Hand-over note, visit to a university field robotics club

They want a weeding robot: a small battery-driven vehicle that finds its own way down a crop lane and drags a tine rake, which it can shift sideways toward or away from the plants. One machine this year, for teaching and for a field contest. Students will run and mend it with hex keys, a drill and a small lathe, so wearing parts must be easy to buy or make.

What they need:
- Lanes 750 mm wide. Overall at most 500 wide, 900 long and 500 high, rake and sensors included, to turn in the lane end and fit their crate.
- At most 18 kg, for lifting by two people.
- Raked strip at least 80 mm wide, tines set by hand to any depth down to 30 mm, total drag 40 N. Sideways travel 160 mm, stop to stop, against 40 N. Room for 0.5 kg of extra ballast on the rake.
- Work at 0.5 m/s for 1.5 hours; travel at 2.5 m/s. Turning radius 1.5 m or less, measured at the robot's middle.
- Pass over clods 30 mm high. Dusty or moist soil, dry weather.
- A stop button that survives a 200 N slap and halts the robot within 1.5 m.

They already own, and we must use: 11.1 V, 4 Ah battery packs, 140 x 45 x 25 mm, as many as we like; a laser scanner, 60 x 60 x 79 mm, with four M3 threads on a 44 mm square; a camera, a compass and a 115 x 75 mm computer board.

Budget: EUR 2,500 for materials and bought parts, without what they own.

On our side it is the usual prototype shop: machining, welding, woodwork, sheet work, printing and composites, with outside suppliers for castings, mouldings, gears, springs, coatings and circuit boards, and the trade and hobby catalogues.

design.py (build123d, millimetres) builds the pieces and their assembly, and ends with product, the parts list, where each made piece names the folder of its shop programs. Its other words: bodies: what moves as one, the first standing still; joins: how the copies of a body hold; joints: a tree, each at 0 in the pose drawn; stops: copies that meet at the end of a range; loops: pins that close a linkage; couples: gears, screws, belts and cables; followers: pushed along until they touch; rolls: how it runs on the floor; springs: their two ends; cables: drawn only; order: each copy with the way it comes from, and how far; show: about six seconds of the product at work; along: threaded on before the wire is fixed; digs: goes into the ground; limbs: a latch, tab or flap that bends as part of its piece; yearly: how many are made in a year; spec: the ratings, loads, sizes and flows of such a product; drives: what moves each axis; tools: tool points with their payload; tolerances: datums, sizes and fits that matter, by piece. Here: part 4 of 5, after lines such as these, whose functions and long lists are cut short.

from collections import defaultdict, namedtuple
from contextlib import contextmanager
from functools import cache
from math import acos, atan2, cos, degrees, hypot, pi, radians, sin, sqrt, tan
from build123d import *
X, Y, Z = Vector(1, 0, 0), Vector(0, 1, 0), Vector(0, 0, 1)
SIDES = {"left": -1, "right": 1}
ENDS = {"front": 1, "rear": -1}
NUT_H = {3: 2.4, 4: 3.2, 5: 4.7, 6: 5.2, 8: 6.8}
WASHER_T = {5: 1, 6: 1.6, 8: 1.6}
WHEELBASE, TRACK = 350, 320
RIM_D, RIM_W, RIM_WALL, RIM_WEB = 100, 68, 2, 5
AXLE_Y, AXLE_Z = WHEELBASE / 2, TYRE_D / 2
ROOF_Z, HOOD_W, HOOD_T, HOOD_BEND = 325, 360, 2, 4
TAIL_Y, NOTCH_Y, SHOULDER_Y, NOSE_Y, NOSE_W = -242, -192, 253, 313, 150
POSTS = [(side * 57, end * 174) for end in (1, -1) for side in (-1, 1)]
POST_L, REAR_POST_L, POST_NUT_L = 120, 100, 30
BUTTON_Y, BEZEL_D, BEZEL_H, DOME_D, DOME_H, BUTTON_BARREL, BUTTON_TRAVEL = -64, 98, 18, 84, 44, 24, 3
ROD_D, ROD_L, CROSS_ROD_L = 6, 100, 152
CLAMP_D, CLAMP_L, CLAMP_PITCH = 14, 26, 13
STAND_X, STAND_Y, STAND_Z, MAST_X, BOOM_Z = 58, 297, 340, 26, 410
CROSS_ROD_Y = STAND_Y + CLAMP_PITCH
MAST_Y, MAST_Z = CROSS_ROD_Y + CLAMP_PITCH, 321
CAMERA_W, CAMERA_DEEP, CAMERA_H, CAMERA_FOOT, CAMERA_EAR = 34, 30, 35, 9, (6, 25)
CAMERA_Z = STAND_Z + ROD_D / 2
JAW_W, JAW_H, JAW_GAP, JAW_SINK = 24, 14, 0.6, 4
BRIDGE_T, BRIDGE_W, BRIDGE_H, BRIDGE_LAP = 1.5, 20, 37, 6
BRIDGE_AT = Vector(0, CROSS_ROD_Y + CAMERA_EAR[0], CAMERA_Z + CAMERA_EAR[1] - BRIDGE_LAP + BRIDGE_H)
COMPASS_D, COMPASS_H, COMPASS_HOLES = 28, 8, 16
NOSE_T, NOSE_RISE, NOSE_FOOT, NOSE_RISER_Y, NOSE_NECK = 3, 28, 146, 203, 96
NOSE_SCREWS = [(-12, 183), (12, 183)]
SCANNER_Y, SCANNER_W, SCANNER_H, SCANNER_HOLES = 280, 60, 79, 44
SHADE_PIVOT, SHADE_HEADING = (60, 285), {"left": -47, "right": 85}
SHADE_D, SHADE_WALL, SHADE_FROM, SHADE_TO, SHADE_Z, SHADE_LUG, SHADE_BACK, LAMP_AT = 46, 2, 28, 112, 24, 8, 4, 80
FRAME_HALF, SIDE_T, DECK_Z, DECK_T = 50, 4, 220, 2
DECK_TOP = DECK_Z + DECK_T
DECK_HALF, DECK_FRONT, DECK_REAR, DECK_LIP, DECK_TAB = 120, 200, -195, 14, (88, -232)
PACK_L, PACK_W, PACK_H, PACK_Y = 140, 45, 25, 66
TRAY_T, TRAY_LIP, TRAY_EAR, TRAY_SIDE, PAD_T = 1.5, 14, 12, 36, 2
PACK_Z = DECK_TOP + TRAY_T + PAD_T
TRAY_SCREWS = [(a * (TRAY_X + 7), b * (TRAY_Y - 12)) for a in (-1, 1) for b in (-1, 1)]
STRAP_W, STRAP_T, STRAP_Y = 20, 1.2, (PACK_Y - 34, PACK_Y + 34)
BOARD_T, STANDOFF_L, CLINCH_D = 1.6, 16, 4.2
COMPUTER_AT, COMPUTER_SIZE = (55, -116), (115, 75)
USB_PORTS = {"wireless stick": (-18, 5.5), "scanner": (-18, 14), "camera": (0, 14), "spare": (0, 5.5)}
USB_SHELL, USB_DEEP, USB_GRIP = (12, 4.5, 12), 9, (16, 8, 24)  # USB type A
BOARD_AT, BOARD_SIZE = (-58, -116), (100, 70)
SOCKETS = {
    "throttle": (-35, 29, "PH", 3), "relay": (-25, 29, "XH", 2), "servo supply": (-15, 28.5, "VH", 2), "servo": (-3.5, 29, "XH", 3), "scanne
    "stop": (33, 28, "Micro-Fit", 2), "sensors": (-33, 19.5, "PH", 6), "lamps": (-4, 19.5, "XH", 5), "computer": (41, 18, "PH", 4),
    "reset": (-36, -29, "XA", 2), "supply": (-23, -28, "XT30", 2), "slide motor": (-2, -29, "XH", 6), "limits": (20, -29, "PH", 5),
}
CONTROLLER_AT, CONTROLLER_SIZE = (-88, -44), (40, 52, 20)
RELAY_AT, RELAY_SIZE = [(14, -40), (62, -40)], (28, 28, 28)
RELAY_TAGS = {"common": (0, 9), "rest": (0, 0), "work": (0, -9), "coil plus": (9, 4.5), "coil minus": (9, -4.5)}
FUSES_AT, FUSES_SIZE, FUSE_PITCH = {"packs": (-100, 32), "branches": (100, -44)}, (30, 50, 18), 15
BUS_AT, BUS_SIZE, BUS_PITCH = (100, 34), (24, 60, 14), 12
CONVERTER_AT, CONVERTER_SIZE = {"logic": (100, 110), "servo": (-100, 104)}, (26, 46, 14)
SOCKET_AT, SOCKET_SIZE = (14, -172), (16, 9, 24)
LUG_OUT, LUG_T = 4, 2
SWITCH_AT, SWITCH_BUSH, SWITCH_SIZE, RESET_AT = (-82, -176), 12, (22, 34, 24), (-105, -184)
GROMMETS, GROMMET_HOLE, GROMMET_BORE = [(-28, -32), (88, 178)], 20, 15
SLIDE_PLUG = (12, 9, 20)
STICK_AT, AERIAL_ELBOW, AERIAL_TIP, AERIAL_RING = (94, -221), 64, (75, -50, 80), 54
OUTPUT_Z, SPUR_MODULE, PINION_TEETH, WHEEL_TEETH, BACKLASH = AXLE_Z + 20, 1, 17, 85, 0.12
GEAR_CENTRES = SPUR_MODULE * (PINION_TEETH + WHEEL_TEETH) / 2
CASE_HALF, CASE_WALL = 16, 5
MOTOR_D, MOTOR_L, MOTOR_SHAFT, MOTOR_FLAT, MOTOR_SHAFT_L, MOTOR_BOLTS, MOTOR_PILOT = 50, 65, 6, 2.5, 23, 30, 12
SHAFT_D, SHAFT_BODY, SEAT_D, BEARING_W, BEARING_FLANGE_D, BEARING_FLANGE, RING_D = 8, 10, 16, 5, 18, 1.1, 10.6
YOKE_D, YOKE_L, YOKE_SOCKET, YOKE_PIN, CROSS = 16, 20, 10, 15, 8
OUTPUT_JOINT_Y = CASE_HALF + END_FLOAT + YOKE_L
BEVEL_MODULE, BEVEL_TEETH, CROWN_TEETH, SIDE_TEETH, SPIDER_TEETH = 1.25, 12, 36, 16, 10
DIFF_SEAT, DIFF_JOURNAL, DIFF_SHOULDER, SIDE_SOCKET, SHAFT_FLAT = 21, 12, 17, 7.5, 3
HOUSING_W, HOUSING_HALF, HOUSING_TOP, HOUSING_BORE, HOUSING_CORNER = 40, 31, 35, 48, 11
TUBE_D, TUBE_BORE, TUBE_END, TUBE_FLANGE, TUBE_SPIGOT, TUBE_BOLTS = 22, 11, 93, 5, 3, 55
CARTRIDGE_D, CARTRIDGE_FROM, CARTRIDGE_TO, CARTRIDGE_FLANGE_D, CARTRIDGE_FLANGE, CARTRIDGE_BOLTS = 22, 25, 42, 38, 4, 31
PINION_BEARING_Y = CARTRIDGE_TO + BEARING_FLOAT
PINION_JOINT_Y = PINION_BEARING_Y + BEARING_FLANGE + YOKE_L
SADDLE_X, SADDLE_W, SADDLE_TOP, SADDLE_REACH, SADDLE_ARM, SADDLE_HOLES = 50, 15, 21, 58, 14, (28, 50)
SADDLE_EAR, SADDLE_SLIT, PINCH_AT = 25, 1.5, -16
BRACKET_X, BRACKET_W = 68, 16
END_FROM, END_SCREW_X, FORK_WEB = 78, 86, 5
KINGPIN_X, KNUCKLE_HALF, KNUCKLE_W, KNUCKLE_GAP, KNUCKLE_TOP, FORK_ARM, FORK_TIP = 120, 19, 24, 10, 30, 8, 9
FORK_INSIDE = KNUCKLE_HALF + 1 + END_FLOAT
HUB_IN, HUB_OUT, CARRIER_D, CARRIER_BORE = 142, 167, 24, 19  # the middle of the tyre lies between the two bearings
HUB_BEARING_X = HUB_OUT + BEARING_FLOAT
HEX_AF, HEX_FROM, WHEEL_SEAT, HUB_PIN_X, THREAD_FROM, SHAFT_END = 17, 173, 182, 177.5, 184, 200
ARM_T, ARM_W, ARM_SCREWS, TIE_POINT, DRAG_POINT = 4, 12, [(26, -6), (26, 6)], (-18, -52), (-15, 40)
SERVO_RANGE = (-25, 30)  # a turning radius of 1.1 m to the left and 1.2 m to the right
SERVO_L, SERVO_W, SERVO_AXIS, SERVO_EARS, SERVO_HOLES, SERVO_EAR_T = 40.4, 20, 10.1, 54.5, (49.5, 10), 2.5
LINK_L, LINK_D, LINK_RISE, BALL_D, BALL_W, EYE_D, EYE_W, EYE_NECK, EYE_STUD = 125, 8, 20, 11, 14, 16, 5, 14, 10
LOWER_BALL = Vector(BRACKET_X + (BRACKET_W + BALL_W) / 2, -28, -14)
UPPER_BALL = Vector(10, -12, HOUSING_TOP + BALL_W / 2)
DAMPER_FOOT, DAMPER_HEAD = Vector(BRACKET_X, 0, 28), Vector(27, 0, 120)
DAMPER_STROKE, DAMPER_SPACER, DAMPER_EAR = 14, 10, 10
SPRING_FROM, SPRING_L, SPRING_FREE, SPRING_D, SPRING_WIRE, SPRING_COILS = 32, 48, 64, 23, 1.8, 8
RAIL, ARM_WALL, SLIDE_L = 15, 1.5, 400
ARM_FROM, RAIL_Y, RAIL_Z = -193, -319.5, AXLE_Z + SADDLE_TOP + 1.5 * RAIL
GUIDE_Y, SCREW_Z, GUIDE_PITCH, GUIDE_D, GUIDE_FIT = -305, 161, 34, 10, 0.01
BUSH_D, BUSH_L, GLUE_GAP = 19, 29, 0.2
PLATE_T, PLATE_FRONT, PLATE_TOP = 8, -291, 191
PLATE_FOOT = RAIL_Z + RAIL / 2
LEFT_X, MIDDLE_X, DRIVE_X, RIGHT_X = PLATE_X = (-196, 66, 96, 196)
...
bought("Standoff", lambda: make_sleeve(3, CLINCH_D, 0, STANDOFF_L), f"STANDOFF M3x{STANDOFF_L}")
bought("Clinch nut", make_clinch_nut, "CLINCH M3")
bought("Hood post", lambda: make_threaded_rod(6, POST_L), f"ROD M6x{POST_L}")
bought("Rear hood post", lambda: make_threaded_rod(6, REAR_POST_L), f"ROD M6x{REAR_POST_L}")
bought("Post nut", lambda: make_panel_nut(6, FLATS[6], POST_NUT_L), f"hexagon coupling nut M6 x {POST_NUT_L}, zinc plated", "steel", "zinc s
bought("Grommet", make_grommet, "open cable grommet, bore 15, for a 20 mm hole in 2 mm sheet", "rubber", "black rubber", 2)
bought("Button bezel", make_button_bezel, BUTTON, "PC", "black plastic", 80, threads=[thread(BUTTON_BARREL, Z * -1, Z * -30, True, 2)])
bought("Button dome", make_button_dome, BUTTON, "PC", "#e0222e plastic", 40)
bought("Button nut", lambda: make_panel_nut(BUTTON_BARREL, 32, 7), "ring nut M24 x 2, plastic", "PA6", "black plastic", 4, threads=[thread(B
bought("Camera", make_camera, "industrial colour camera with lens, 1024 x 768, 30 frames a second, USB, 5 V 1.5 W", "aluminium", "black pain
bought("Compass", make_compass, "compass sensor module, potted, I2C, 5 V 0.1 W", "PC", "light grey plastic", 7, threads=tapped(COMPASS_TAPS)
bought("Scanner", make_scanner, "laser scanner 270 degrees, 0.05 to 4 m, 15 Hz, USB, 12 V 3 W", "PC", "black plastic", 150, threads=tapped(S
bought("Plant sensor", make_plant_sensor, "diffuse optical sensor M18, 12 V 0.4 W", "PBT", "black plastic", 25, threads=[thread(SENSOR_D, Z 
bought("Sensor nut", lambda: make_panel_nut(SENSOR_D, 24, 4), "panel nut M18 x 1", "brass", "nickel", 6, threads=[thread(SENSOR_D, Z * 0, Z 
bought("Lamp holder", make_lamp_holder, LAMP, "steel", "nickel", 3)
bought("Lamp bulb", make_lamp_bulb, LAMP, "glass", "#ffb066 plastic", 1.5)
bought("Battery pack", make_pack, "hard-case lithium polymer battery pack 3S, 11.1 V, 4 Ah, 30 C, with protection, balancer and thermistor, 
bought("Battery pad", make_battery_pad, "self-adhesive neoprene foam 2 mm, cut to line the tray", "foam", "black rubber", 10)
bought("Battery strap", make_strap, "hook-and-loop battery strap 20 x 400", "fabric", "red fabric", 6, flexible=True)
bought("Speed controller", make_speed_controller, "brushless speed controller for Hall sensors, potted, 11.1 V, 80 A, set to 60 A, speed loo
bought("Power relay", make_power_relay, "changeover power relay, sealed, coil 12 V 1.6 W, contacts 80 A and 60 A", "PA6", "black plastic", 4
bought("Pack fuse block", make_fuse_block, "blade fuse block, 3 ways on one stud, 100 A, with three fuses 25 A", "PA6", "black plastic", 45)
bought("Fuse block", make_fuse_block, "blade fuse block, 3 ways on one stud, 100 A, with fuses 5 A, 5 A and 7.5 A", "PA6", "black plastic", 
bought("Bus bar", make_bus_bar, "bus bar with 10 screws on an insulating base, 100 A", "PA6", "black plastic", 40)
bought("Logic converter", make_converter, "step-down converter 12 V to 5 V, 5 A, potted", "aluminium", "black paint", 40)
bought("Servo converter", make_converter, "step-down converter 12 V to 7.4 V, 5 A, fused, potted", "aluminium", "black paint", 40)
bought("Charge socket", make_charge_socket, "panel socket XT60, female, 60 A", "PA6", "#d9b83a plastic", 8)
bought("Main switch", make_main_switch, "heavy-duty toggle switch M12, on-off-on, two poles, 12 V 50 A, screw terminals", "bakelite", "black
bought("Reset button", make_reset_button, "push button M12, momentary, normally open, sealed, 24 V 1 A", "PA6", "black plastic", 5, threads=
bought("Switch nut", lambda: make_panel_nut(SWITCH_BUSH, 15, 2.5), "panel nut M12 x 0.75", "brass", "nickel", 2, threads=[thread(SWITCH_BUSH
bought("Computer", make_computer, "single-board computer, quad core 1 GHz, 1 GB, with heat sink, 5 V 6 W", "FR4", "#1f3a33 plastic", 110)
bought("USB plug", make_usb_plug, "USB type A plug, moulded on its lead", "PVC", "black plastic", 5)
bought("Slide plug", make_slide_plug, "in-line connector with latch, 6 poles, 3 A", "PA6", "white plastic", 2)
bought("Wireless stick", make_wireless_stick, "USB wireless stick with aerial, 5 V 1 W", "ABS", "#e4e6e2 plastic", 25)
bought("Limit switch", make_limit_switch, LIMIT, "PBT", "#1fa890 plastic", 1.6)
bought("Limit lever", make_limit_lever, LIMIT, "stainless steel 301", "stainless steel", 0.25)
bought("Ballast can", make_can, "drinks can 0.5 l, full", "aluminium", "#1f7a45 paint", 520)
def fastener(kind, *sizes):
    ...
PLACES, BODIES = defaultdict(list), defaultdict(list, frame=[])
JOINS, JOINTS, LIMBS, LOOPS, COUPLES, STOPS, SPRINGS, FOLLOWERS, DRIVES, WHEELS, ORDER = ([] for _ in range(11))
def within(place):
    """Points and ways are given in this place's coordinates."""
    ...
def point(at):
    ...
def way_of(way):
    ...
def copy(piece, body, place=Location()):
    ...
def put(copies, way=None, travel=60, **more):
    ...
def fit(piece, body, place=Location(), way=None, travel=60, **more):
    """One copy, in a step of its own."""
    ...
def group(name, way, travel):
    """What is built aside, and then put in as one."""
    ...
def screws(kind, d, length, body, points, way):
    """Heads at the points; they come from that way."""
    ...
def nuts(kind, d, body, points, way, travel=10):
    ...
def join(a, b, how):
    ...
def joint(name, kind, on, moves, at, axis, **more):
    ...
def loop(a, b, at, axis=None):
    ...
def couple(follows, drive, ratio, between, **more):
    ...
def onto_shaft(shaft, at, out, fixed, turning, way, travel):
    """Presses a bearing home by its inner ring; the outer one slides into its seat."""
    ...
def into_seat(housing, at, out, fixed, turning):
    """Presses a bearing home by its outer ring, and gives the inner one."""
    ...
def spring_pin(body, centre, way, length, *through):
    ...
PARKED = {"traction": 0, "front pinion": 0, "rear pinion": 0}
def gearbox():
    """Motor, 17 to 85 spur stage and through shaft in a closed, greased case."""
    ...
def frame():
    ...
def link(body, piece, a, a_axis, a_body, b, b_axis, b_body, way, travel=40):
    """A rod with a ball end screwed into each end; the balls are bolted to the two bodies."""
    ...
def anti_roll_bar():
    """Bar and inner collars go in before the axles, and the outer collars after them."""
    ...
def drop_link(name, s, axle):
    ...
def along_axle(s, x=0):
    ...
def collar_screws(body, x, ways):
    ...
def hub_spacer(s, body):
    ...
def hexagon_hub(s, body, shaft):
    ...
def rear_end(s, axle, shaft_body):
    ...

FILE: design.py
def front_end(s, axle, shaft_body, name):
    knuckle_body, wheel_body, cross_body, centre = f"{name} knuckle", f"{name} wheel", f"{name} cross", X * s * KINGPIN_X
    with group(f"{name} fork", X * s, 40):
        fork = fit("Axle fork", axle, aim((0, 0, 0), -Y * s, X * s))
        for way in (Z, -Z):
            join(fit("Kingpin bush", axle, aim(centre + way * FORK_INSIDE, -way), -way, 10), fork, "press")
    collar_screws(axle, s * END_SCREW_X, (Z, -Z))
    with group(shaft_body, X * s, 125):
        shaft = fit("Front half shaft", shaft_body, along_axle(s))
        onto_shaft(shaft, X * s * FORK_FACE, X * s, axle, shaft_body, X * s, 20)
        outer, _, inner = put([copy("Joint yoke", wheel_body, aim(centre, X * s, Z)), copy("Joint cross", cross_body, aim(centre, X, Y)), copy("Joint yoke", shaft_body, aim(centre, -X * s, Y))], X * s, 14)
        spring_pin(shaft_body, centre - X * s * YOKE_PIN, Z, 16, inner, shaft)
    with group(knuckle_body, X * s, 45):  # both bearings are pressed on while an anvil reaches the stub axle's inner end
        fit("Knuckle", knuckle_body, aim((0, 0, 0), -Y * s, X * s))
        with group(f"{name} stub axle", -X * s, 95):
            stub = fit("Stub axle", wheel_body, along_axle(s))
            onto_shaft(stub, X * s * HUB_IN, -X * s, knuckle_body, wheel_body, X * s, 65)
        hub_spacer(s, wheel_body)
        onto_shaft(stub, X * s * HUB_BEARING_X, X * s, knuckle_body, wheel_body, X * s, 40)
        hexagon_hub(s, wheel_body, stub)
    for way in (Z, -Z):
        fit("Kingpin", knuckle_body, aim(centre + way * KNUCKLE_HALF, way), way, 22)
    spring_pin(wheel_body, centre + X * s * YOKE_PIN, Y, 16, outer, stub)  # through the knuckle's open side
    fit("Steering arm", knuckle_body, aim(centre + Z * (KNUCKLE_TOP + ARM_T * (s < 0)), Z * s, X * s), Z, 20)
    screws("Cap screw", 4, 12, knuckle_body, [centre + Vector(s * u, v, KNUCKLE_TOP + ARM_T) for u, v in ARM_SCREWS], Z)
    joint(f"{name} kingpin", "hinge", axle, knuckle_body, centre, Z)
    joint(cross_body, "hinge", shaft_body, cross_body, centre, Y)
    joint(f"{name} hub yoke", "hinge", cross_body, wheel_body, centre, Z)
    loop(knuckle_body, wheel_body, centre + X * s * (HUB_IN - KINGPIN_X), X)


def bolt_through(body, head, way, grip=ARM_T + BALL_W, length=25):
    screws("Cap screw", 4, length, body, [head], way)
    nuts("Lock nut", 4, body, [Vector(head) - way * grip], -way, length - grip + 1)


def steering(axle):
    fit("Servo plate", axle, Location((0, 0, SADDLE_TOP)), Z, 60)
    screws("Cap screw", 5, 12, axle, [(s * SADDLE_X, y, SERVO_AT.Z) for s in (-1, 1) for y in SADDLE_HOLES], Z)
    servo = put([copy("Servo", axle, Location(SERVO_AT)), copy("Servo horn", "servo horn", Location(SERVO_AT))], Y, 40)
    screws("Cap screw", 4, 8, axle, [(x, y, SERVO_AT.Z + SERVO_EAR_T) for x, y in SERVO_SCREWS], Z)
    left, right = (Vector(s * (KINGPIN_X + TIE_POINT[0]), TIE_POINT[1], KNUCKLE_TOP - BALL_W / 2) for s in (-1, 1))
    link("tie rod", "Tie rod", right, Z, "front right knuckle", left, Z, "front left knuckle", -Y, 60)
    for body, ball in (("front left knuckle", left), ("front right knuckle", right)):
        bolt_through(body, ball + Z * (BALL_W / 2 + ARM_T), Z)
    link("drag link", "Link", HORN_BALL, Z, "servo horn", DRAG_BALL, Z, "front right knuckle", Z)
    screws("Cap screw", 4, 20, "servo horn", [HORN_BALL + Z * (BALL_W / 2)], Z)
    bolt_through("front right knuckle", DRAG_BALL + Z * (BALL_W / 2), Z)
    joint("steering", "hinge", axle, "servo horn", SERVO_AT, Z, range=list(SERVO_RANGE))
    joint("drag link", "ball", "servo horn", "drag link", HORN_BALL, DRAG_BALL - HORN_BALL)
    joint("tie rod", "ball", "front right knuckle", "tie rod", right, -X)
    loop("drag link", "front right knuckle", DRAG_BALL)
    loop("tie rod", "front left knuckle", left)
    DRIVES.append({"joint": "steering", "by": servo, "rated": 1.1, "peak": 3.2, "speed": 300})


def damper(name, s, axle):
    head, foot = (Vector(s * p.X, p.Y, p.Z) for p in (DAMPER_HEAD, DAMPER_FOOT))
    along, body, rod = (foot - head).normalized(), f"{name} damper", f"{name} damper rod"
    place = aim(head, along, Y)
    fit("Damper spacer", "frame", aim(head - Y * (BALL_W / 2), -Y), Y, 20)
    with group(body, Vector(-along.Z * s, 0, along.X * s), 60):
        case, piston, *_ = put([copy("Damper body", body, place), copy("Damper rod", rod, place), copy("Damper ball", "frame", aim(head, Y)), copy("Damper ball", axle, aim(foot, Y))])
        spring = fit("Damper spring", body, aim(head + along * SPRING_FROM, along), -along, 95)
        fit("Preload ring", body, place, -along, 45)
    screws("Cap screw", 4, 30, "frame", [head + Y * (BALL_W / 2)], Y)
    screws("Cap screw", 4, 25, axle, [foot + Y * (BALL_W / 2)], Y)
    joint(body, "ball", "frame", body, head, along)
    joint(f"{name} spring", "slide", body, rod, head + along * PISTON_AT, -along, range=[-DAMPER_STROKE, DAMPER_STROKE], lifted=True, after=PARKED)
    loop(rod, axle, foot)
    STOPS.extend({"joint": f"{name} spring", "at": at, "between": [piston, case]} for at in (-DAMPER_STROKE, DAMPER_STROKE))
    SPRINGS.append({"copy": spring, "from": [body, point(head + along * SPRING_FROM)], "to": [rod, point(head + along * (SPRING_FROM + SPRING_L))]})

def axle_unit(which, end, output_shaft):
    """The rear axle is the front one turned round, with hub carriers in place of forks and knuckles."""
    axle, carrier, pinion_body = f"{which} axle", f"{which} differential", f"{which} pinion"
    names = {s: f"{which} {'right' if s * end > 0 else 'left'}" for s in (-1, 1)}
    shafts = {s: f"{names[s]} {'half shaft' if end > 0 else 'wheel'}" for s in (-1, 1)}
    to_axle = Vector(0, AXLE_Y, AXLE_Z)
    near, far = Vector(0, OUTPUT_JOINT_Y, OUTPUT_Z) - to_axle, -Y * PINION_JOINT_Y
    run = (far - near).normalized()
    ears = run.cross(X)
    side = lambda p, s: Vector(s * p.X, p.Y, p.Z)
    with group(axle, Y, 150):
        fit("Differential housing", axle, along_axle(1))
        with group(carrier, -X, 50):
            case, *gears = put([
                copy("Differential case", carrier, along_axle(-1)),
                *[copy("Side gear", shafts[s], along_axle(s)) for s in (-1, 1)],
                *[copy("Spider gear", f"{which} spider {k}", aim((0, 0, 0), way, X)) for k, way in ((1, Z), (2, -Z))],
            ])
            for s in (-1, 1):
                place = along_axle(s, DIFF_SHOULDER)
                _, inner = put([copy("Differential bearing outer ring", axle, place), copy("Differential bearing inner ring", carrier, place)], X * s, 8)
                join(inner, case, "press")
        tubes = {}
        for s in (-1, 1):
            tubes[s] = fit("Axle tube", axle, along_axle(s), X * s, 12)
            screws("Cap screw", 3, 12, axle, [(s * (TUBE_FACE + TUBE_FLANGE), y, z) for y, z in square(TUBE_BOLTS)], X * s)
        with group(f"{which} pinion cartridge", -Y, 25):
            pinion = fit("Bevel pinion", pinion_body, aim((0, 0, 0), -Y, -X))
            onto_shaft(pinion, -Y * CARTRIDGE_FROM, Y, axle, pinion_body, -Y, 35)
            fit("Pinion cartridge", axle, aim((0, 0, 0), -Y, X), -Y, 35)
            fit("Pinion spacer", pinion_body, aim(-Y * (CARTRIDGE_FROM + BEARING_DEEP), -Y), -Y, 30)
            onto_shaft(pinion, -Y * PINION_BEARING_Y, -Y, axle, pinion_body, -Y, 20)
        screws("Cap screw", 3, 10, axle, [(x, -HOUSING_HALF - CARTRIDGE_FLANGE, z) for x, z in square(CARTRIDGE_BOLTS)], -Y)
        for s in (-1, 1):
            join(fit("Saddle", axle, aim(X * s * SADDLE_X, X, Y), X * s, 60), tubes[s], "clamp")
            collar_screws(axle, s * SADDLE_X, [-Z])
            screws("Cap screw", 5, 35, axle, [(s * SADDLE_X, PINCH_AT, SADDLE_TOP)], Z)
            fit("Link bracket", axle, aim(X * s * BRACKET_X, X, Y), X * s, 60)
            collar_screws(axle, s * BRACKET_X, [-Z])
            if end > 0:
                drop_link(names[s], s, axle)
                front_end(s, axle, shafts[s], names[s])
            else:
                rear_end(s, axle, shafts[s])
        if end > 0:
            steering(axle)
        cardan = put([
            copy("Cardan yoke", pinion_body, aim(far, Y, X)), copy("Cardan cross", f"{which} axle cross", aim(far, run, X)), copy("Cardan spline", f"{which} cardan spline", aim(far, -run, ears)),
            copy("Cardan sleeve", f"{which} cardan sleeve", aim(near, run, ears)), copy("Cardan cross", f"{which} gearbox cross", aim(near, run, X)), copy("Cardan yoke", "output", aim(near, -Y, X)),
        ], -Y, 14)
        spring_pin(pinion_body, far + Y * YOKE_PIN, -Z, 16, cardan[0], pinion)
        for s in (-1, 1):
            for level, ball, pivot, axis in (("lower", LOWER_BALL, LOWER_PIVOT, X * s), ("upper", UPPER_BALL, UPPER_PIVOT, Z)):
                body, a, b = f"{names[s]} {level} link", side(pivot - to_axle, s), side(ball, s)
                link(body, "Link", a, X, "frame", b, axis, axle, -Z if level == "lower" else Z)
                screws("Cap screw", 4, 25 if level == "lower" else 20, axle, [b + axis * (BALL_W / 2)], axis)
                joint(body, "ball", "frame", body, a, b - a)
                if (s, level) == (-1, "upper"):
                    joint(axle, "ball", body, axle, b, Y)
                else:
                    loop(body, axle, b)
    spring_pin("output", near - Y * YOKE_PIN, -Z, 16, cardan[-1], output_shaft)
    for s in (-1, 1):
        bolt_through("frame", side(LOWER_PIVOT - to_axle + X * (BALL_W / 2), s), X * s)
        inside = side(UPPER_PIVOT - to_axle - X * (BALL_W / 2), s)
        fit(fastener("Lock nut", 4), "frame", aim(inside, -X * s), Z, 12)
        screws("Cap screw", 4, 25, "frame", [inside + X * s * (BALL_W + SIDE_T)], X * s)
        damper(names[s], s, axle)
    joint(f"{which} gearbox cross", "hinge", "output", f"{which} gearbox cross", near, X)
    joint(f"{which} cardan sleeve", "hinge", f"{which} gearbox cross", f"{which} cardan sleeve", near, ears)
    joint(f"{which} cardan spline", "slide", f"{which} cardan sleeve", f"{which} cardan spline", (near + far) / 2, run)
    joint(f"{which} axle cross", "hinge", f"{which} cardan spline", f"{which} axle cross", far, ears)
    joint(pinion_body, "hinge", axle, pinion_body, -Y * CARTRIDGE_TO, Y * end)
    for s in (-1, 1):
        loop(f"{which} axle cross", pinion_body, far + X * s * (YOKE_D / 2 - 2), X)
    joint(carrier, "hinge", axle, carrier, (0, 0, 0), -X * end)
    couple(carrier, pinion_body, BEVEL_TEETH / CROWN_TEETH, [case, pinion])
    for s in (-1, 1):
        joint(shafts[s], "hinge", carrier, shafts[s], X * s * DIFF_SHOULDER, X)
    for k, way in ((1, Z), (2, -Z)):
        joint(f"{which} spider {k}", "hinge", carrier, f"{which} spider {k}", way * 8, way)
        couple(f"{which} spider {k}", shafts[-1], SIDE_TEETH / SPIDER_TEETH, [gears[1 + k], gears[0]])
    couple(shafts[1], f"{which} spider 1", -SPIDER_TEETH / SIDE_TEETH, [gears[1], gears[2]])


def wheels(which, end):
    """Each nut is tightened to 5 N m, and clamps rim, hub, inner rings and spacer against the shaft's shoulder."""
    for s in (-1, 1):
        body = f"{which} {'right' if s * end > 0 else 'left'} wheel"
        tread = aim(X * s * TRACK / 2, X * end, Y)
        _, tyre, _ = put([copy("Rim", body, along_axle(s)), copy("Tyre", body, tread), copy("Tyre foam", body, tread)], X * s, 80)
        nuts("Washer", 8, body, [X * s * (WHEEL_SEAT + RIM_WEB)], X * s, 30)
        nuts("Lock nut", 8, body, [X * s * (WHEEL_SEAT + RIM_WEB + WASHER_T[8])], X * s, 30)
        WHEELS.append([f"{which} differential", tyre])


def on_deck(points, z=0):
    return [(x, y, DECK_TOP + z) for x, y in points]


def usb_port(use):
    y, z = USB_PORTS[use]
    return Vector(COMPUTER_AT[0] + COMPUTER_SIZE[0] / 2, COMPUTER_AT[1] + y, DECK_Z + STANDOFF_L + z)


def deck():
    with group("deck", Z, 40):
        plate = fit("Deck", "frame", Location((0, 0, DECK_Z)))
        for standoff in put([copy("Standoff", "frame", Location(at)) for at in on_deck(STANDOFFS, -DECK_T)], -Z, 14):
            join(standoff, plate, "press")
        for nut in put([copy("Clinch nut", "frame", aim(at, -Z)) for at in on_deck(CLINCH_NUTS, -DECK_T)], -Z, 6):
            join(nut, plate, "press")
        for at in on_deck(GROMMETS, -DECK_T):
            join(fit("Grommet", "frame", Location(at), Z, 10), plate, "snap")
        for piece, at in (("Main switch", SWITCH_AT), ("Reset button", RESET_AT)):
            fit(piece, "frame", Location((*at, DECK_Z)), -Z, 35)
            fit("Switch nut", "frame", Location((*at, DECK_TOP)), Z, 30)
        put([copy("Hood post", "frame", Location((x, y, ROOF_Z + 7))) for x, y in POSTS[:2]], Z, 15)
        put([copy("Rear hood post", "frame", Location((x, y, ROOF_Z - HOOD_T - POST_NUT_L / 2))) for x, y in POSTS[2:]], Z, 20)
        nuts("Nut", 6, "frame", on_deck(POSTS, -DECK_T), -Z)
        nuts("Nut", 6, "frame", on_deck(POSTS), Z, POST_L)
        nuts("Nut", 6, "frame", [(x, y, ROOF_Z - HOOD_T - NUT_H[6]) for x, y in POSTS[:2]], Z, 20)
        put([copy("Post nut", "frame", Location((x, y, ROOF_Z - HOOD_T - POST_NUT_L))) for x, y in POSTS[2:]], Z, 20)
        fit("Nose bracket", "frame", Location((0, 0, DECK_TOP)), Y, 70)
        screws("Cap screw", 4, 12, "frame", on_deck(NOSE_SCREWS, NOSE_T), Z)
        nuts("Lock nut", 4, "frame", on_deck(NOSE_SCREWS, -DECK_T), -Z)
        fit("Scanner", "frame", aim((0, SCANNER_Y, DECK_TOP + NOSE_RISE), -Z), -Z, 20)
        screws("Cap screw", 3, 8, "frame", on_deck([hole[:2] for hole in NOSE_TOP_HOLES[:4]], NOSE_RISE + NOSE_T), Z)
        for name, side in SIDES.items():
            heading = radians(SHADE_HEADING[name])
            with within(aim((side * SHADE_PIVOT[0], SHADE_PIVOT[1], DECK_TOP + NOSE_RISE + NOSE_T), Z, (sin(heading), cos(heading), 0))):
                with group(f"{name} plant sensor", Z, 20):
                    shade = fit("Sensor shade", "frame")
                    fit("Plant sensor", "frame", aim((SHADE_FROM + SHADE_BACK, 0, SHADE_Z), X), X, 110)
                    fit("Sensor nut", "frame", aim((SHADE_FROM, 0, SHADE_Z), -X), -X, 25)
                    holder, _ = put([copy(piece, "frame", Location((LAMP_AT, 0, LAMP_PAD))) for piece in ("Lamp holder", "Lamp bulb")], Z, 10)
                    join(holder, shade, "glue")
                nuts("Washer", 5, "frame", [Z * SHADE_LUG], Z)
                screws("Cap screw", 5, 20, "frame", [Z * (SHADE_LUG + WASHER_T[5])], Z)
                nuts("Lock nut", 5, "frame", [-Z * NOSE_T], -Z, 12)
    screws("Cap screw", 4, 12, "frame", on_deck(DECK_SCREWS[:2], NOSE_T), Z)
    screws("Cap screw", 4, 10, "frame", on_deck(DECK_SCREWS[2:]), Z)
    for piece, at, size in POTTED:
        fit(piece, "frame", Location((*at, DECK_TOP)), Z)
        screws("Cap screw", 3, 6, "frame", on_deck(lugs(at, size), LUG_T), Z)
    for piece, at, size in (("Computer", COMPUTER_AT, COMPUTER_SIZE), ("Expansion board", BOARD_AT, BOARD_SIZE)):
        fit(piece, "frame", Location((*at, DECK_Z + STANDOFF_L)), Z)
        screws("Button screw", 3, 6, "frame", on_deck(board_holes(at, size), STANDOFF_L - DECK_T + BOARD_T), Z)
    for use in ("wireless stick", "scanner", "camera"):
        join(fit("USB plug", "frame", aim(usb_port(use) - X * USB_DEEP, X), X, 15), "Computer-1", "press")
    join(fit("Wireless stick", "frame", Location((*STICK_AT, DECK_TOP)), Z), plate, "glue")  # it sticks on foam tape
    tray = fit("Battery tray", "frame", Location((0, PACK_Y, DECK_TOP)), Z)
    screws("Cap screw", 3, 6, "frame", on_deck([(x, PACK_Y + y) for x, y in TRAY_SCREWS], TRAY_T), Z)
    join(fit("Battery pad", "frame", Location((0, PACK_Y, PACK_Z - PAD_T)), Z), tray, "glue")
    packs = [fit("Battery pack", "frame", Location((k * PACK_W, PACK_Y, PACK_Z)), Z) for k in (-1, 0, 1)]
    for y in STRAP_Y:
        strap = fit("Battery strap", "frame", Location((0, y, DECK_Z)), in_place="threaded")
        for other in (packs[0], packs[-1], plate):
            join(strap, other, "tie")


def cross_clamp(body, at, axis, upper_screw, lower_screw, way, travel=40):
    """The rod hole toward +axis lies across upper_screw, and the other one across lower_screw."""
    fit("Cross clamp", body, aim(at, axis, upper_screw), way, travel)
    return [lambda end=end, out=out: screws("Cap screw", 4, 6, body, [Vector(at) + axis * (end * CLAMP_PITCH / 2) + out * (ROD_D / 2 + 6)], out) for end, out in ((1, upper_screw), (-1, lower_screw))]


def limit_place(name):
    """Each lever faces the rear, and the cam meets it from its hinge; the right switch lies turned over."""
    side = SIDES[name]
    return aim((LIMIT_X[name], LIMIT_Y, PLATE_TOP + STRIP_T + LIMIT_T * (side > 0)), -Z * side, X * side)


def slide():
    axle, half, centre = "rear axle", PLATE_T / 2, Vector(0, GUIDE_Y, SCREW_Z)
    plate = lambda piece, x, way=None, travel=30: fit(piece, axle, aim(centre + X * (x - half), X, Y), way, travel)
    arm_z, rod_r = RAIL_Z - RAIL, (GUIDE_D - GUIDE_FIT) / 2
    for name, side in SIDES.items():
        with group(f"{name} slide arm", -Y, 60):
            fit("Slide arm", axle, aim((side * SADDLE_X, ARM_FROM, arm_z), Z, -Y))
            for y, way in (*[(-AXLE_Y - y, Y) for y in reversed(SADDLE_HOLES)], (RAIL_Y, -Y)):  # the bolts clamp through these
                fit("Arm sleeve", axle, Location((side * SADDLE_X, y, arm_z - RAIL / 2 + ARM_WALL)), way, 40)
        screws("Cap screw", 5, 25, axle, [(side * SADDLE_X, -AXLE_Y - y, arm_z + RAIL / 2) for y in SADDLE_HOLES], Z)
    with group("cross slide", -Y, 80):
        left = plate("Bearing plate", LEFT_X)
        ring = into_seat(left, centre + X * (LEFT_X + half), X, axle, "lead screw")
        put([copy("Guide rod", axle, aim((LEFT_X - half, GUIDE_Y, z), X)) for z in GUIDE_Z], X, 15)
        with group("carriage", X, 270):
            carriage = fit("Carriage", "carriage", Location(centre))
            for side in (-1, 1):
                for bush in put([copy("Ball bush", "carriage", aim((side * CARRIAGE_L / 2, GUIDE_Y, z), -X * side)) for z in GUIDE_Z], X * side, BUSH_L + 2):
                    join(bush, carriage, "glue")  # the epoxy cures with the carriage on its rods, so that they line up
            for insert in put([copy("Insert", "carriage", aim((x, CARRIAGE_BACK, z), -Y)) for x, z in RAKE_SCREWS], -Y, 10):
                join(insert, carriage, "press")  # knurled, and melted in
            flange = centre - X * (CARRIAGE_L / 2)
            nut, screw = put([copy("Lead nut", "carriage", aim(flange, -X, Y)), copy("Lead screw", "lead screw", aim(centre + X * (LEFT_X - half), X))], -X, 125)
            screws("Tapping screw", 2.9, 13, "carriage", [flange + Vector(-NUT_FLANGE_T, side * NUT_HOLES / 2, 0) for side in (-1, 1)], -X)
        ring_face = half + BEARING_FLANGE
        fit("Stop collar", "lead screw", aim(centre + X * (MIDDLE_X - ring_face), -X, -Y), X, 35)
        screws("Set screw", 4, 4, "lead screw", [centre + Vector(MIDDLE_X - ring_face - STOP_COLLAR_HOLE.at[2], -SLIP_D / 2 - 4, 0)], -Y)
        with group("middle plate", X, 30):
            middle = plate("Bearing plate", MIDDLE_X)
            for side in (-1, 1):
                into_seat(middle, centre + X * (MIDDLE_X + side * half), X * side, axle, "lead screw")
        for side, x, end in zip((-1, 1), (LEFT_X, MIDDLE_X), SHIFT_RANGE):
            screws("Set screw", 4, 6, axle, [(x, GUIDE_Y, GUIDE_Z[1] + rod_r + 6)], Z)
            screws("Set screw", 4, 6, axle, [(x, GUIDE_Y + rod_r + 6, GUIDE_Z[0])], Y)
            stop, = screws("Set screw", 4, 16, axle, [(end + side * (CARRIAGE_L / 2 + 16), *STOP_SCREW_AT)], X * side)
            nuts("Thin nut", 4, axle, [(x - side * half, *STOP_SCREW_AT)], -X * side, 11)
            STOPS.append({"joint": "rake shift", "at": end, "between": [carriage, stop]})
        near = centre + X * (MIDDLE_X + ring_face + SHIM_T)
        fit("Shim", "lead screw", aim(near, -X), X, 10)
        fit("Coupling", "lead screw", aim(near, X, -Y), X, 20)
        screws("Set screw", 4, 5, "lead screw", [near + Vector(COUPLING_HUB / 2, -SLIP_D / 2 - 5, 0)], -Y)
        fit("Coupling disc", "lead screw", aim(near + X * (COUPLING_L / 2), X, -Y), X, 10)
        with group("drive plate", X, 25):
            plate("Drive plate", DRIVE_X)
            face, far = centre + X * (DRIVE_X + half), near + X * COUPLING_L
            with group("slide motor", X, 30):
                motor = put([copy("Slide motor", axle, aim(face, X, Y)), copy("Slide motor shaft", "lead screw", aim(face, X, Z))])
                fit("Coupling", "lead screw", aim(far, -X, Z), -X, 20)
                screws("Set screw", 4, 5, "lead screw", [far + Vector(-COUPLING_HUB / 2, 0, GEARMOTOR_FLAT + 5)], Z)
            screws("Button screw", 3, 12, axle, [face + Vector(-PLATE_T, y, z) for y, z in square(GEARMOTOR_BOLTS)], -X)
        fit("Lower rail", axle, Location((0, RAIL_Y, RAIL_Z)), -Z, 20)
        plate("End plate", RIGHT_X, X)
        screws("Cap screw", 4, 25, axle, [(x, RAIL_Y, RAIL_Z - RAIL / 2) for x in PLATE_X], -Z)
        fit("Upper bar", axle, Location((0, UPPER_Y, UPPER_Z)), Y, 20)
        screws("Cap screw", 3, 20, axle, [(x, PLATE_FRONT + RAIL, UPPER_Z) for x in PLATE_X], Y)
        fit("Switch strip", axle, Location((0, 0, PLATE_TOP)), Y, 45)
        top = PLATE_TOP + STRIP_T
        screws("Button screw", 3, 8, axle, [(x, GUIDE_Y, top) for x in (DRIVE_X, RIGHT_X)], Z)
        screws("Button screw", 3, 12, axle, [(*STRIP_SCREW, top)], Z)
        screws("Button screw", 3, 25, axle, [(*STRIP_BOLT, top)], Z)
        nuts("Lock nut", 3, axle, [(*STRIP_BOLT, PLATE_TOP - RAIL)], -Z)
        for name, side in SIDES.items():
            place, body = limit_place(name), f"{name} limit lever"
            _, lever = put([copy("Limit switch", axle, place), copy("Limit lever", body, place)], Z, 15)
            screws("Cap screw", 2, 10, axle, [(x, y, top + LIMIT_T) for x, y in LIMIT_SCREWS[name]], Z)
            with within(place):
                joint(f"{name} limit", "hinge", axle, body, LEVER_AT, -Z, range=[0, LEVER_SWING])
            FOLLOWERS.append({"joint": f"{name} limit", "between": [lever, carriage], "toward": -1})
        for x, bore in CLIPS.values():
            fit(f"Cable clip {bore}", axle, Location((x, UPPER_Y, PLATE_TOP)), Z, 15)
            screws("Button screw", 4, 8, axle, [(x, UPPER_Y, PLATE_TOP + 2 * CLIP_T)], Z)
        leg = Vector(LEG_X, RAIL_Y + RAIL / 2, RAIL_Z)
        fit("Slide leg", axle, aim(leg, Y, -X), Y, 20)
        screws("Button screw", 3, 25, axle, [(x, leg.Y + LEG_T, RAIL_Z) for x in LEG_SCREWS], Y)
        nuts("Lock nut", 3, axle, [(x, leg.Y - RAIL, RAIL_Z) for x in LEG_SCREWS], -Y)
    put([copy(fastener("Button screw", 6, length), axle, Location((side * SADDLE_X, RAIL_Y, PLATE_FOOT))) for side, length in ((-1, 55), (1, 40))], Z, 60)
    join(ring, screw, "glue")  # retaining compound
    nuts("Lock nut", 6, axle, [(side * SADDLE_X, RAIL_Y, arm_z - RAIL / 2) for side in (-1, 1)], -Z, 30)
    # Two rod clamps hang under the left arm.
    rod_x, first = -SADDLE_X - CLAMP_PITCH, Vector(-SADDLE_X - CLAMP_PITCH / 2, RAIL_Y, HOLDER_Z)
    clamps = cross_clamp(axle, first, X, -Y, -Z, -Z, 25)
    fit("Stand rod", axle, aim((rod_x, HOLDER_FROM, HOLDER_Z), -Y), -Y, 60)
    for tighten in clamps:
        tighten()
    clamps = cross_clamp(axle, first - Y * HOLDER_PITCH, X, -Y, -Z, -Y, 25)
    screws("Bolt", 6, 25, axle, [(-SADDLE_X, RAIL_Y - HOLDER_PITCH, HOLDER_Z + CLAMP_D / 2)], Z)
    nuts("Nut", 6, axle, [(-SADDLE_X, RAIL_Y - HOLDER_PITCH, HOLDER_Z - CLAMP_D / 2)], -Z, 14)
    for tighten in clamps:
        tighten()
    joint("rake shift", "slide", axle, "carriage", centre, X, range=list(SHIFT_RANGE))
    joint("lead screw", "hinge", axle, "lead screw", centre + X * MIDDLE_X, X)
    couple("lead screw", "rake shift", -360 / LEAD, [screw, nut], unit=True)
    # The screw, at 55%, turns 0.13 N m into 56 N; the bridge's limit of 2.9 A gives 120 N
    DRIVES.append({"joint": "rake shift", "by": motor, "rated": 50, "peak": 110, "speed": 100})


def rake():
    corner = Vector(0, BAR_Y, BAR_Z)
    with group("rake", -Y, 90):
        bar = fit("Rake bar", "carriage", Location(corner))
        stub = fit("Rake stub", "carriage", aim(corner, Z, Y), Y, 30)
        plate = fit("Carriage plate", "carriage", aim((0, CARRIAGE_BACK, 0), -Y, X), Y, 20)
        cradle = fit("Can cradle", "carriage", Location(corner), -Z, 15)
        for a, b in ((bar, stub), (stub, plate), (cradle, bar)):  # TIG
            join(a, b, "weld")
        with group("nut strip", X, 120):
            fit("Nut strip", "carriage", aim(corner - Y * (BAR / 2 - BAR_WALL), Y, X))
            screws("Set screw", 4, 5, "carriage", [(x, BAR_Y - TINE_D / 2 - 5, BAR_Z) for x in TINE_X], -Y)
        tines = put([copy("Tine", "carriage", Location((x, BAR_Y, 0), TINE_HEADING)) for x in TINE_X], -Z, 65)
    screws("Button screw", 4, 10, "carriage", [(x, CARRIAGE_BACK - RAKE_PLATE_T, z) for x, z in RAKE_SCREWS], -Y)
    can = fit("Ballast can", "carriage", aim((CAN_X, CAN_Y, CAN_Z), X), Z, 80)
    for x in TIE_X:
        tie = fit("Cable tie", "carriage", Location(corner + X * x), in_place="threaded")
        for other in (can, bar):
            join(tie, other, "tie")
    return tines


def hood():
    roof = lambda points, z=0: [(x, y, ROOF_Z + z) for x, y in points]
    feet, rod_y = [(side * STAND_X, STAND_Y) for side in (-1, 1)], CROSS_ROD_Y
    with group("hood", Z, 170):
        fit("Hood", "frame")
        button = Location((0, BUTTON_Y, ROOF_Z))
        bezel, dome = put([copy("Button bezel", "frame", button), copy("Button dome", "stop button", button)], Z, 55)
        fit("Button nut", "frame", aim((0, BUTTON_Y, ROOF_Z - HOOD_T), -Z), -Z, 55)
        screws("Bolt", 6, 25, "frame", roof(feet, -HOOD_T), -Z)
        nuts("Washer", 6, "frame", roof(feet), Z, 30)
        nuts("Nut", 6, "frame", roof(feet, WASHER_T[6]), Z, 30)
        with group("rod stand", Z, 40):
            fit("Cross rod", "frame", aim((-CROSS_ROD_L / 2, rod_y, STAND_Z), X))
            inner = {side: cross_clamp("frame", (side * MAST_X, rod_y + CLAMP_PITCH / 2, STAND_Z), -Y, Z, X * side, X * side, 65) for side in (-1, 1)}
            outer = {side: cross_clamp("frame", (side * STAND_X, rod_y - CLAMP_PITCH / 2, STAND_Z), Y, Z, X * side, X * side, 35) for side in (-1, 1)}
            for on_cross_rod, _ in (*inner.values(), *outer.values()):
                on_cross_rod()
            with group("camera", Z, 30):
                foot = Vector(0, rod_y, CAMERA_Z)
                fit("Camera", "frame", Location(foot))
                with group("compass", Z, 50):
                    fit("Compass bridge", "frame", Location(BRIDGE_AT))
                    fit("Compass", "frame", Location(BRIDGE_AT + Z * BRIDGE_T), Z, 10)
                    screws("Button screw", 3, 6, "frame", [BRIDGE_AT + X * x for x, _, _ in BRIDGE_HOLES], -Z)
                for side in (-1, 1):
                    screws("Button screw", 3, 6, "frame", [foot + Vector(side * (CAMERA_W / 2 + BRIDGE_T), *CAMERA_EAR)], X * side)
            fit("Camera jaw", "frame", Location(foot - Z * JAW_GAP), -Z, 20)
            screws("Cap screw", 3, 16, "frame", [foot + at - Z * (JAW_GAP + JAW_H - JAW_SINK) for at in CAMERA_FEET], -Z)
        for _, on_post in outer.values():
            on_post()
        # The mast stands in the left inner clamp; the right one is spare.
        fit("Stand rod", "frame", Location((-MAST_X, MAST_Y, MAST_Z)), Z, 35)
        inner[-1][1]()
        top = cross_clamp("frame", (-MAST_X - CLAMP_PITCH / 2, MAST_Y, BOOM_Z), -X, Z, -Y, Z, 25)
        fit("Stand rod", "frame", aim((-MAST_X - CLAMP_PITCH, MAST_Y + 42, BOOM_Z), -Y), Y, 70)
        for tighten in top:
            tighten()
    nuts("Washer", 6, "frame", roof(POSTS), Z)
    nuts("Nut", 6, "frame", roof(POSTS[:2], WASHER_T[6]), Z)
    screws("Bolt", 6, 16, "frame", roof(POSTS[2:], WASHER_T[6]), Z)
    # The button is momentary: its own spring holds the dome up
    joint("stop button", "slide", "frame", "stop button", (0, BUTTON_Y, ROOF_Z), -Z, range=[0, BUTTON_TRAVEL], holds_by=[dome, bezel])
    STOPS.extend({"joint": "stop button", "at": at, "between": [dome, bezel]} for at in (0, BUTTON_TRAVEL))


def axle_place(end):
    return aim((0, end * AXLE_Y, AXLE_Z), Z, X * end)


OUTPUT_SHAFT = gearbox()
frame()
with anti_roll_bar():
    for which, end in ENDS.items():
        with within(axle_place(end)):
            axle_unit(which, end, OUTPUT_SHAFT)
slide()
TINE_COPIES = rake()
deck()
for which, end in ENDS.items():
    with within(axle_place(end)):
        wheels(which, end)
hood()


# ---------------------------------------------------------------- wiring
#
# Rails
#   battery  three packs of 11.1 V, 4 Ah in parallel, each behind a 25 A fuse; minus on the bus bar. 133 Wh give 1.6 h at 70 W: raking with 55 N at 0.5 m/s
#            takes 50 W and the electronics 20 W. A fuse carries 16 A at the rated load and 23 A at the peak
#   switch   run, off or charge; off, nothing behind it is live. The charge socket is live only at charge, and feeds all three packs; all in 6 mm2
#   drive    pole 1 -> speed controller (40 A, limited to 60 A) -> three 4 mm2 phases to the motor, two of them through the power relays
#   logic    pole 2 -> 5 A fuse -> 5 V 5 A converter -> computer -> USB to camera, scanner and wireless stick
#   servo    pole 2 -> 5 A fuse -> 7.4 V 5 A converter -> board -> steering servo
#   board    pole 2 -> 7.5 A fuse -> expansion board: microcontroller, which also watches the battery's voltage, scanner's supply, plant sensors, lamps,
#            and the slide motor's bridge (1.4 A, limited to 2.9 A); the microcontroller's 5 V feeds compass and encoder
# Stop       the dome button opens the board's self-holding relay, which drops the slide's bridge and both power relays. These take the motor off the controller
#            and short its phases, so that it brakes from 3 m/s within about 1 m, and only creeps on a slope, with the switch off too; either relay alone stops the drive.
#            The servo holds its course for 2 s more, and then its pulses end. The reset button at the deck's rear left corner, away from the tines, pulls the relays in again
# Signals    board to speed controller and servo (pulses), to the computer (serial), from compass (I2C), encoder, limit switches and plant sensors;
#            the motor's Hall sensors close the controller's speed loop from standstill, and it passes a pulse to the board for each 0.8 mm driven

CABLES = []
MAIN, HEAVY, LIGHT, THIN = 5, 4, 2, 1.4  # over the insulation of 6, 4, 0.75 and 0.34 mm2


def cable(d, colour, *route):
    """Straight runs between corners that are rounded to four diameters; a name in the route is the body that carries what follows."""
    corner_points, body = [], "frame"
    for item in route:
        if isinstance(item, str):
            body = item
        else:
            corner_points.append((body, Vector(item)))
    runs = [b - a for (_, a), (_, b) in zip(corner_points, corner_points[1:])]
    through = [(*corner_points[0], runs[0])]
    for (body, at), before, after in zip(corner_points[1:], runs, runs[1:]):
        setback = 4 * d * tan(radians(before.get_angle(after) / 2))
        through += [(body, at - before.normalized() * setback, before), (body, at + after.normalized() * setback, after)]
    through.append((*corner_points[-1], runs[-1]))
    CABLES.append({"d": d, "finish": f"{colour} plastic", "through": [[body, point(at), way_of(way)] for body, at, way in through]})


def rise(terminal, d, height):
    """From a terminal (place, way out) up to a height."""
    at, way = Vector(terminal[0]), terminal[1]
    foot = [at] if way == Z else [at, at + way * (4 * d + 1)]
    return [*foot, Vector(foot[-1].X, foot[-1].Y, height)]


def arch(d, colour, start, end, height, *via):
    cable(d, colour, *rise(start, d, height), *[(x, y, height) for x, y in via], *reversed(rise(end, d, height)))


def on_unit(at, size, way, across=0, z=None):
    """A terminal on a side of a potted unit."""
    return Vector(*at, DECK_TOP + (z or size[2] - 5)) + way * (size[0 if way.X else 1] / 2) + (Y if way.X else X) * across, way


def on_top(at, size, x, y, above=0):
    return Vector(at[0] + x, at[1] + y, DECK_TOP + size[2] + above), Z


def on_board(socket, along=0):
    x, y, *_ = SOCKETS[socket]
    return Vector(BOARD_AT[0] + x + along, BOARD_AT[1] + y, DECK_Z + STANDOFF_L + BOARD_T), Z


def on_computer(x, y, z):
    return Vector(COMPUTER_AT[0] + x, COMPUTER_AT[1] + y, DECK_Z + STANDOFF_L + z), Z


def on_bus(column, row):
    return on_top(BUS_AT, BUS_SIZE, column * BUS_PITCH / 2, row * BUS_PITCH, 4)


def on_controller(way, across, z=None):
    return on_unit(CONTROLLER_AT, CONTROLLER_SIZE, way, across, z)


POLES = {"red": -1, "black": 1}


def power_wiring():
    pack = lambda k, pole: (Vector(k * PACK_W + 12 * pole, PACK_Y - PACK_L / 2 + 14 + 6 * pole, PACK_Z + PACK_H), Z)
    fuse = lambda use, side, way: on_top(FUSES_AT[use], FUSES_SIZE, side * 12.5, way * FUSE_PITCH)
    converter = lambda use, across: on_unit(CONVERTER_AT[use], CONVERTER_SIZE, -X if use == "logic" else X, across)
    for k in (-1, 0, 1):
        arch(HEAVY, "red", pack(k, -1), fuse("packs", 1, -k), 273 - 5 * k)
        arch(HEAVY, "black", pack(k, 1), on_bus(-1, 1 - k), 273 - 5 * k)
    arch(MAIN, "black", on_bus(-1, -1), on_controller(Y, 12), 290)
    arch(MAIN, "black", on_bus(1, -2), on_unit(SOCKET_AT, SOCKET_SIZE, X, z=8), 284, (124, -60))
    # The main switch's four leads hang in loops behind the deck; a link joins the middle terminals of its two poles.
    lug = lambda pole, throw: Vector(SWITCH_AT[0] + 6 * pole, SWITCH_AT[1] + 12 * throw, DECK_Z - SWITCH_SIZE[2])
    cable(MAIN, "red", *[lug(pole, 0) - Z * (MAIN / 2) for pole in (-1, 1)])
    low, back = DECK_Z - SWITCH_SIZE[2] - 21, DECK_REAR - 35
    for at, sag, x, end, height in ((lug(-1, -1), 0, -88, on_controller(-X, 0), 280), (lug(-1, 0), 6, -94, fuse("packs", -1, 0), 296)):
        cable(MAIN, "red", at, (at.X, at.Y, low - sag), (x, back - sag, low - sag), (x, back - sag, height), *reversed(rise(end, MAIN, height)))
    at, socket = lug(1, -1), on_unit(SOCKET_AT, SOCKET_SIZE, -X, z=8)[0]
    cable(MAIN, "red", at, (at.X, at.Y, low), (at.X, back, low), (-8, back, low), (-8, back, 278), *reversed(rise(fuse("branches", 1, 0), MAIN, 278)))
    at = lug(1, 1)
    cable(MAIN, "red", at, (at.X, at.Y, low - 6), (at.X, back + 7, low - 6), (-16, back + 7, low - 6), (-16, back + 7, socket.Z), (-16, socket.Y, socket.Z), socket)
    arch(LIGHT, "red", fuse("branches", -1, 1), converter("logic", -17), 262)
    arch(LIGHT, "black", on_bus(1, 2), converter("logic", -10), 258)
    arch(LIGHT, "red", fuse("branches", -1, 0), converter("servo", -17), 295)
    arch(LIGHT, "black", on_bus(1, 1), converter("servo", -10), 284)
    arch(LIGHT, "red", fuse("branches", -1, -1), on_board("supply", 2.5), 268)
    arch(LIGHT, "black", on_bus(1, -1), on_board("supply", -2.5), 271)
    for colour, pole in POLES.items():
        arch(LIGHT, colour, converter("logic", 12 + 3 * pole), on_computer(9 - COMPUTER_SIZE[0] / 2, 23 + 2 * pole, 12), 300 + pole)
        arch(LIGHT, colour, converter("servo", 12 + 3 * pole), on_board("servo supply", 2 * pole), 300 + pole)

def drive_wiring():
    relay = lambda k, tag: on_top(RELAY_AT[k], RELAY_SIZE, *RELAY_TAGS[tag], 10)
    arch(HEAVY, "red", on_controller(X, -14), relay(0, "work"), 277)
    arch(HEAVY, "black", on_controller(X, -8), relay(1, "work"), 283)
    arch(HEAVY, "yellow", on_controller(X, 2), relay(0, "rest"), 277)
    arch(HEAVY, "yellow", relay(0, "rest"), relay(1, "rest"), 277)
    for d, colour, start, height, (u, v), slope, under in (
        (HEAVY, "red", relay(0, "common"), 277, (4.4, 0), 11, 200),
        (HEAVY, "black", relay(1, "common"), 283, (0, 0), 0, 200),
        (HEAVY, "yellow", relay(1, "rest"), 289, (-4.4, 0), -11, 200),
        (3, "black", on_controller(X, 20), 263, (0, 4.4), -30, 208),  # Hall sensors
    ):
        x, y, out = GROMMETS[0][0] + u, GROMMETS[0][1] + v, Z.rotate(Axis.Y, slope)
        end = Vector(0, CASE_HALF + 7, OUTPUT_Z + GEAR_CENTRES) + out * (MOTOR_D / 2)
        cable(d, colour, *rise(start, d, height), (x, y, height), (x, y, under), (end.X, end.Y, under), end)
    arch(2.5, "black", on_controller(-Y, 16), on_board("throttle"), 260)
    for (colour, pole), tag in zip(POLES.items(), ("coil plus", "coil minus")):
        arch(THIN, colour, on_board("relay", 1.25 * pole), relay(0, tag), 293 - pole, (-30, -46 - 2 * pole))
        arch(THIN, colour, relay(0, tag), relay(1, tag), 267)
        at = Vector(RESET_AT[0] + 3 * pole, RESET_AT[1], DECK_Z - 18)
        cable(THIN, "yellow", at, at - Z * 7, at + Vector(0, -20, -7), (at.X, at.Y - 20, 256), *reversed(rise(on_board("reset", 1.25 * pole), THIN, 256)))
    # The stop leads lie in a loop over the computer, so that the hood can be lifted off and set aside with them plugged in.
    for pole in POLES.values():
        x, z = 1.5 * pole, 263 + 1.5 * pole
        slack = [(x, BUTTON_Y - 24), (100, -100), (100, -136), (-25 + x, -136)]
        cable(LIGHT, "red", (x, BUTTON_Y, ROOF_Z - 48), (x, BUTTON_Y, z), *[(*at, z) for at in slack], *reversed(rise(on_board("stop", x), LIGHT, z)))


def signal_wiring():
    usb = lambda use: (usb_port(use) + X * (USB_SHELL[2] - USB_DEEP + USB_GRIP[2]), X)
    arch(2.5, "black", on_board("computer"), on_computer(-16, 3.5 - COMPUTER_SIZE[1] / 2, 10), 257)
    stick, (plug, _) = Vector(*STICK_AT, DECK_TOP + 5.5), usb("wireless stick")
    cable(3, "black", stick, stick - X * 22, (stick.X - 22, DECK_REAR + 3, plug.Z), (plug.X + 13, DECK_REAR + 3, plug.Z), plug + X * 13, plug)
    camera = Vector(JAW_W / 2 + 2.5, CROSS_ROD_Y + CAMERA_FOOT, CAMERA_Z)
    cable(3.5, "black", camera, (camera.X, camera.Y, 304), (30, 150, 304), *reversed(rise(usb("camera"), 3.5, 304)))
    compass, front = BRIDGE_AT + Vector(0, COMPASS_D / 2, BRIDGE_T + 3), CROSS_ROD_Y + CAMERA_DEEP / 2 + LIGHT
    cable(LIGHT, "black", compass, compass + Y * 14, (-12, front, CAMERA_Z + CAMERA_H - 2), (-12, front, 308), (-22, 150, 308), *reversed(rise(on_board("compass"), LIGHT, 308)))
    for side, d, end in ((1, 3.5, usb("scanner")), (-1, 3, on_board("scanner"))):
        start = Vector(side * SCANNER_W / 2, SCANNER_Y - 18, DECK_TOP + NOSE_RISE - 14)
        height = 308 + 3 * side
        cable(d, "black", start, (side * 70, start.Y, start.Z), (side * 70, 222, start.Z), (side * 70, 222, height), (side * 74, 150, height), *reversed(rise(end, d, height)))
    for name, side in SIDES.items():
        heading = radians(SHADE_HEADING[name])
        pivot, look = Vector(side * SHADE_PIVOT[0], SHADE_PIVOT[1], DECK_TOP + NOSE_RISE + NOSE_T), Vector(sin(heading), cos(heading), 0)
        tail = pivot + look * (SHADE_FROM + SHADE_BACK - SENSOR_TAIL - 5) + Z * SHADE_Z
        cable(3, "black", tail, tail - look * 30, (side * 34, 150, 310), *reversed(rise(on_board("sensors", 3 * side), 3, 310)))
        for colour, pole in POLES.items():
            neck = pivot + look * (LAMP_AT - 4.8) + look.cross(Z) * (1.5 * pole) + Z * (LAMP_PAD + 4)
            cable(THIN, colour, neck, neck - look * 50, (side * 86 + pole, 200, 315), (-46 + 8 * side + pole, 0, 315), *reversed(rise(on_board("lamps", 3.75 * side + 1.25 * pole), THIN, 315)))
    servo = SERVO_AT + Vector(SERVO_L - SERVO_AXIS, AXLE_Y, AXLE_Z - 20)
    x, y = GROMMETS[1]
    cable(2.5, "black", *rise(on_board("servo"), 2.5, 256), (40, 140, 256), (x, y, 256), (x, y, 190), (x, y + 40, 160), "front axle", (44, servo.Y + 32, 140), (32, servo.Y + 32, servo.Z), (32, servo.Y, servo.Z), servo)
    # The slide's leads hang free from the board, under the roof's notch, to their clips, with slack for the axle's whole travel.
    notch, hang = Vector(26, NOTCH_Y - 10, 298), Vector(42, -244, 252)
    clip = {name: Vector(x, UPPER_Y + CLIP_REACH, PLATE_TOP + CLIP_T + bore / 2) for name, (x, bore) in CLIPS.items()}
    cap = Vector(DRIVE_X + PLATE_T / 2 + GEARMOTOR_L - ENCODER_L / 2, GUIDE_Y + GEARMOTOR_D / 2 - 1, SCREW_Z)
    down = (hang + X * 12 - notch).normalized()
    plug = hang + X * 12 - down * 22
    fit("Slide plug", "frame", aim(plug, down), Z, 10)
    cable(4, "red", *rise(on_board("slide motor"), 4, notch.Z), notch, plug - down * (SLIDE_PLUG[2] / 2))
    # Below its plug the motor's lead sags in front of the upper bar: 158 long, where the axle's roll takes plug and clip 137 apart.
    sag = [clip["motor"] + Vector(*at) for at in ((-58, 17, -24), (-32, 8, -24), (-15, 0, 0))]
    cable(4, "red", plug + down * (SLIDE_PLUG[2] / 2), hang + X * 12 + down * 8, "rear axle", *sag, clip["motor"] + X * 18, cap + Vector(-16, 24, 18), cap + Y * 20, cap)
    for name, side in SIDES.items():
        for colour, pole in POLES.items():
            tag = (limit_place(name) * Location((pole * LIMIT_TAGS[-1], LIMIT_TAG_END, LIMIT_T / 2))).position
            beside, held = Vector(-8 + 2 * side + pole, 0, 1.5 * pole), clip[name] - Z * (pole * THIN / 2)
            route = [notch + beside + Z * 5, hang + beside, "rear axle", held - X * side * 12, held + X * side * 7, (tag.X, held.Y + pole, tag.Z), tag]
            cable(THIN, colour, *rise(on_board("limits", 3 * side + pole), THIN, notch.Z + 5), *route)


power_wiring()
drive_wiring()
signal_wiring()


def placed(piece):
    shape = MAKERS[piece]()
    return [place * shape for place in PLACES[piece]]


if __name__ == "__main__":
    assembly = Compound(children=[
        *placed("Hood"),  # Hood
        *placed("Cross clamp"),  # Cross clamp
        *placed("Stand rod"),  # Stand rod
        *placed("Cross rod"),  # Cross rod
        *placed("Camera jaw"),  # Camera jaw
        *placed("Compass bridge"),  # Compass bridge
        *placed("Nose bracket"),  # Nose bracket
        *placed("Sensor shade"),  # Sensor shade
        *placed("Side plate"),  # Side plate
        *placed("Damper tower"),  # Damper tower
        *placed("Frame spacer"),  # Frame spacer
        *placed("Deck"),  # Deck
        *placed("Battery tray"),  # Battery tray
        *placed("Expansion board"),  # Expansion board
        *placed("Gearbox case"),  # Gearbox case
        *placed("Gearbox lid"),  # Gearbox lid
        *placed("Spur wheel"),  # Spur wheel
        *placed("Motor pinion"),  # Motor pinion
        *placed("Output shaft"),  # Output shaft
        *placed("Differential housing"),  # Differential housing
        *placed("Axle tube"),  # Axle tube
        *placed("Pinion cartridge"),  # Pinion cartridge
        *placed("Saddle"),  # Saddle
        *placed("Link bracket"),  # Link bracket
        *placed("Axle fork"),  # Axle fork
        *placed("Knuckle"),  # Knuckle
        *placed("Steering arm"),  # Steering arm
        *placed("Hub carrier"),  # Hub carrier
        *placed("Rear half shaft"),  # Rear half shaft
        *placed("Front half shaft"),  # Front half shaft
        *placed("Stub axle"),  # Stub axle
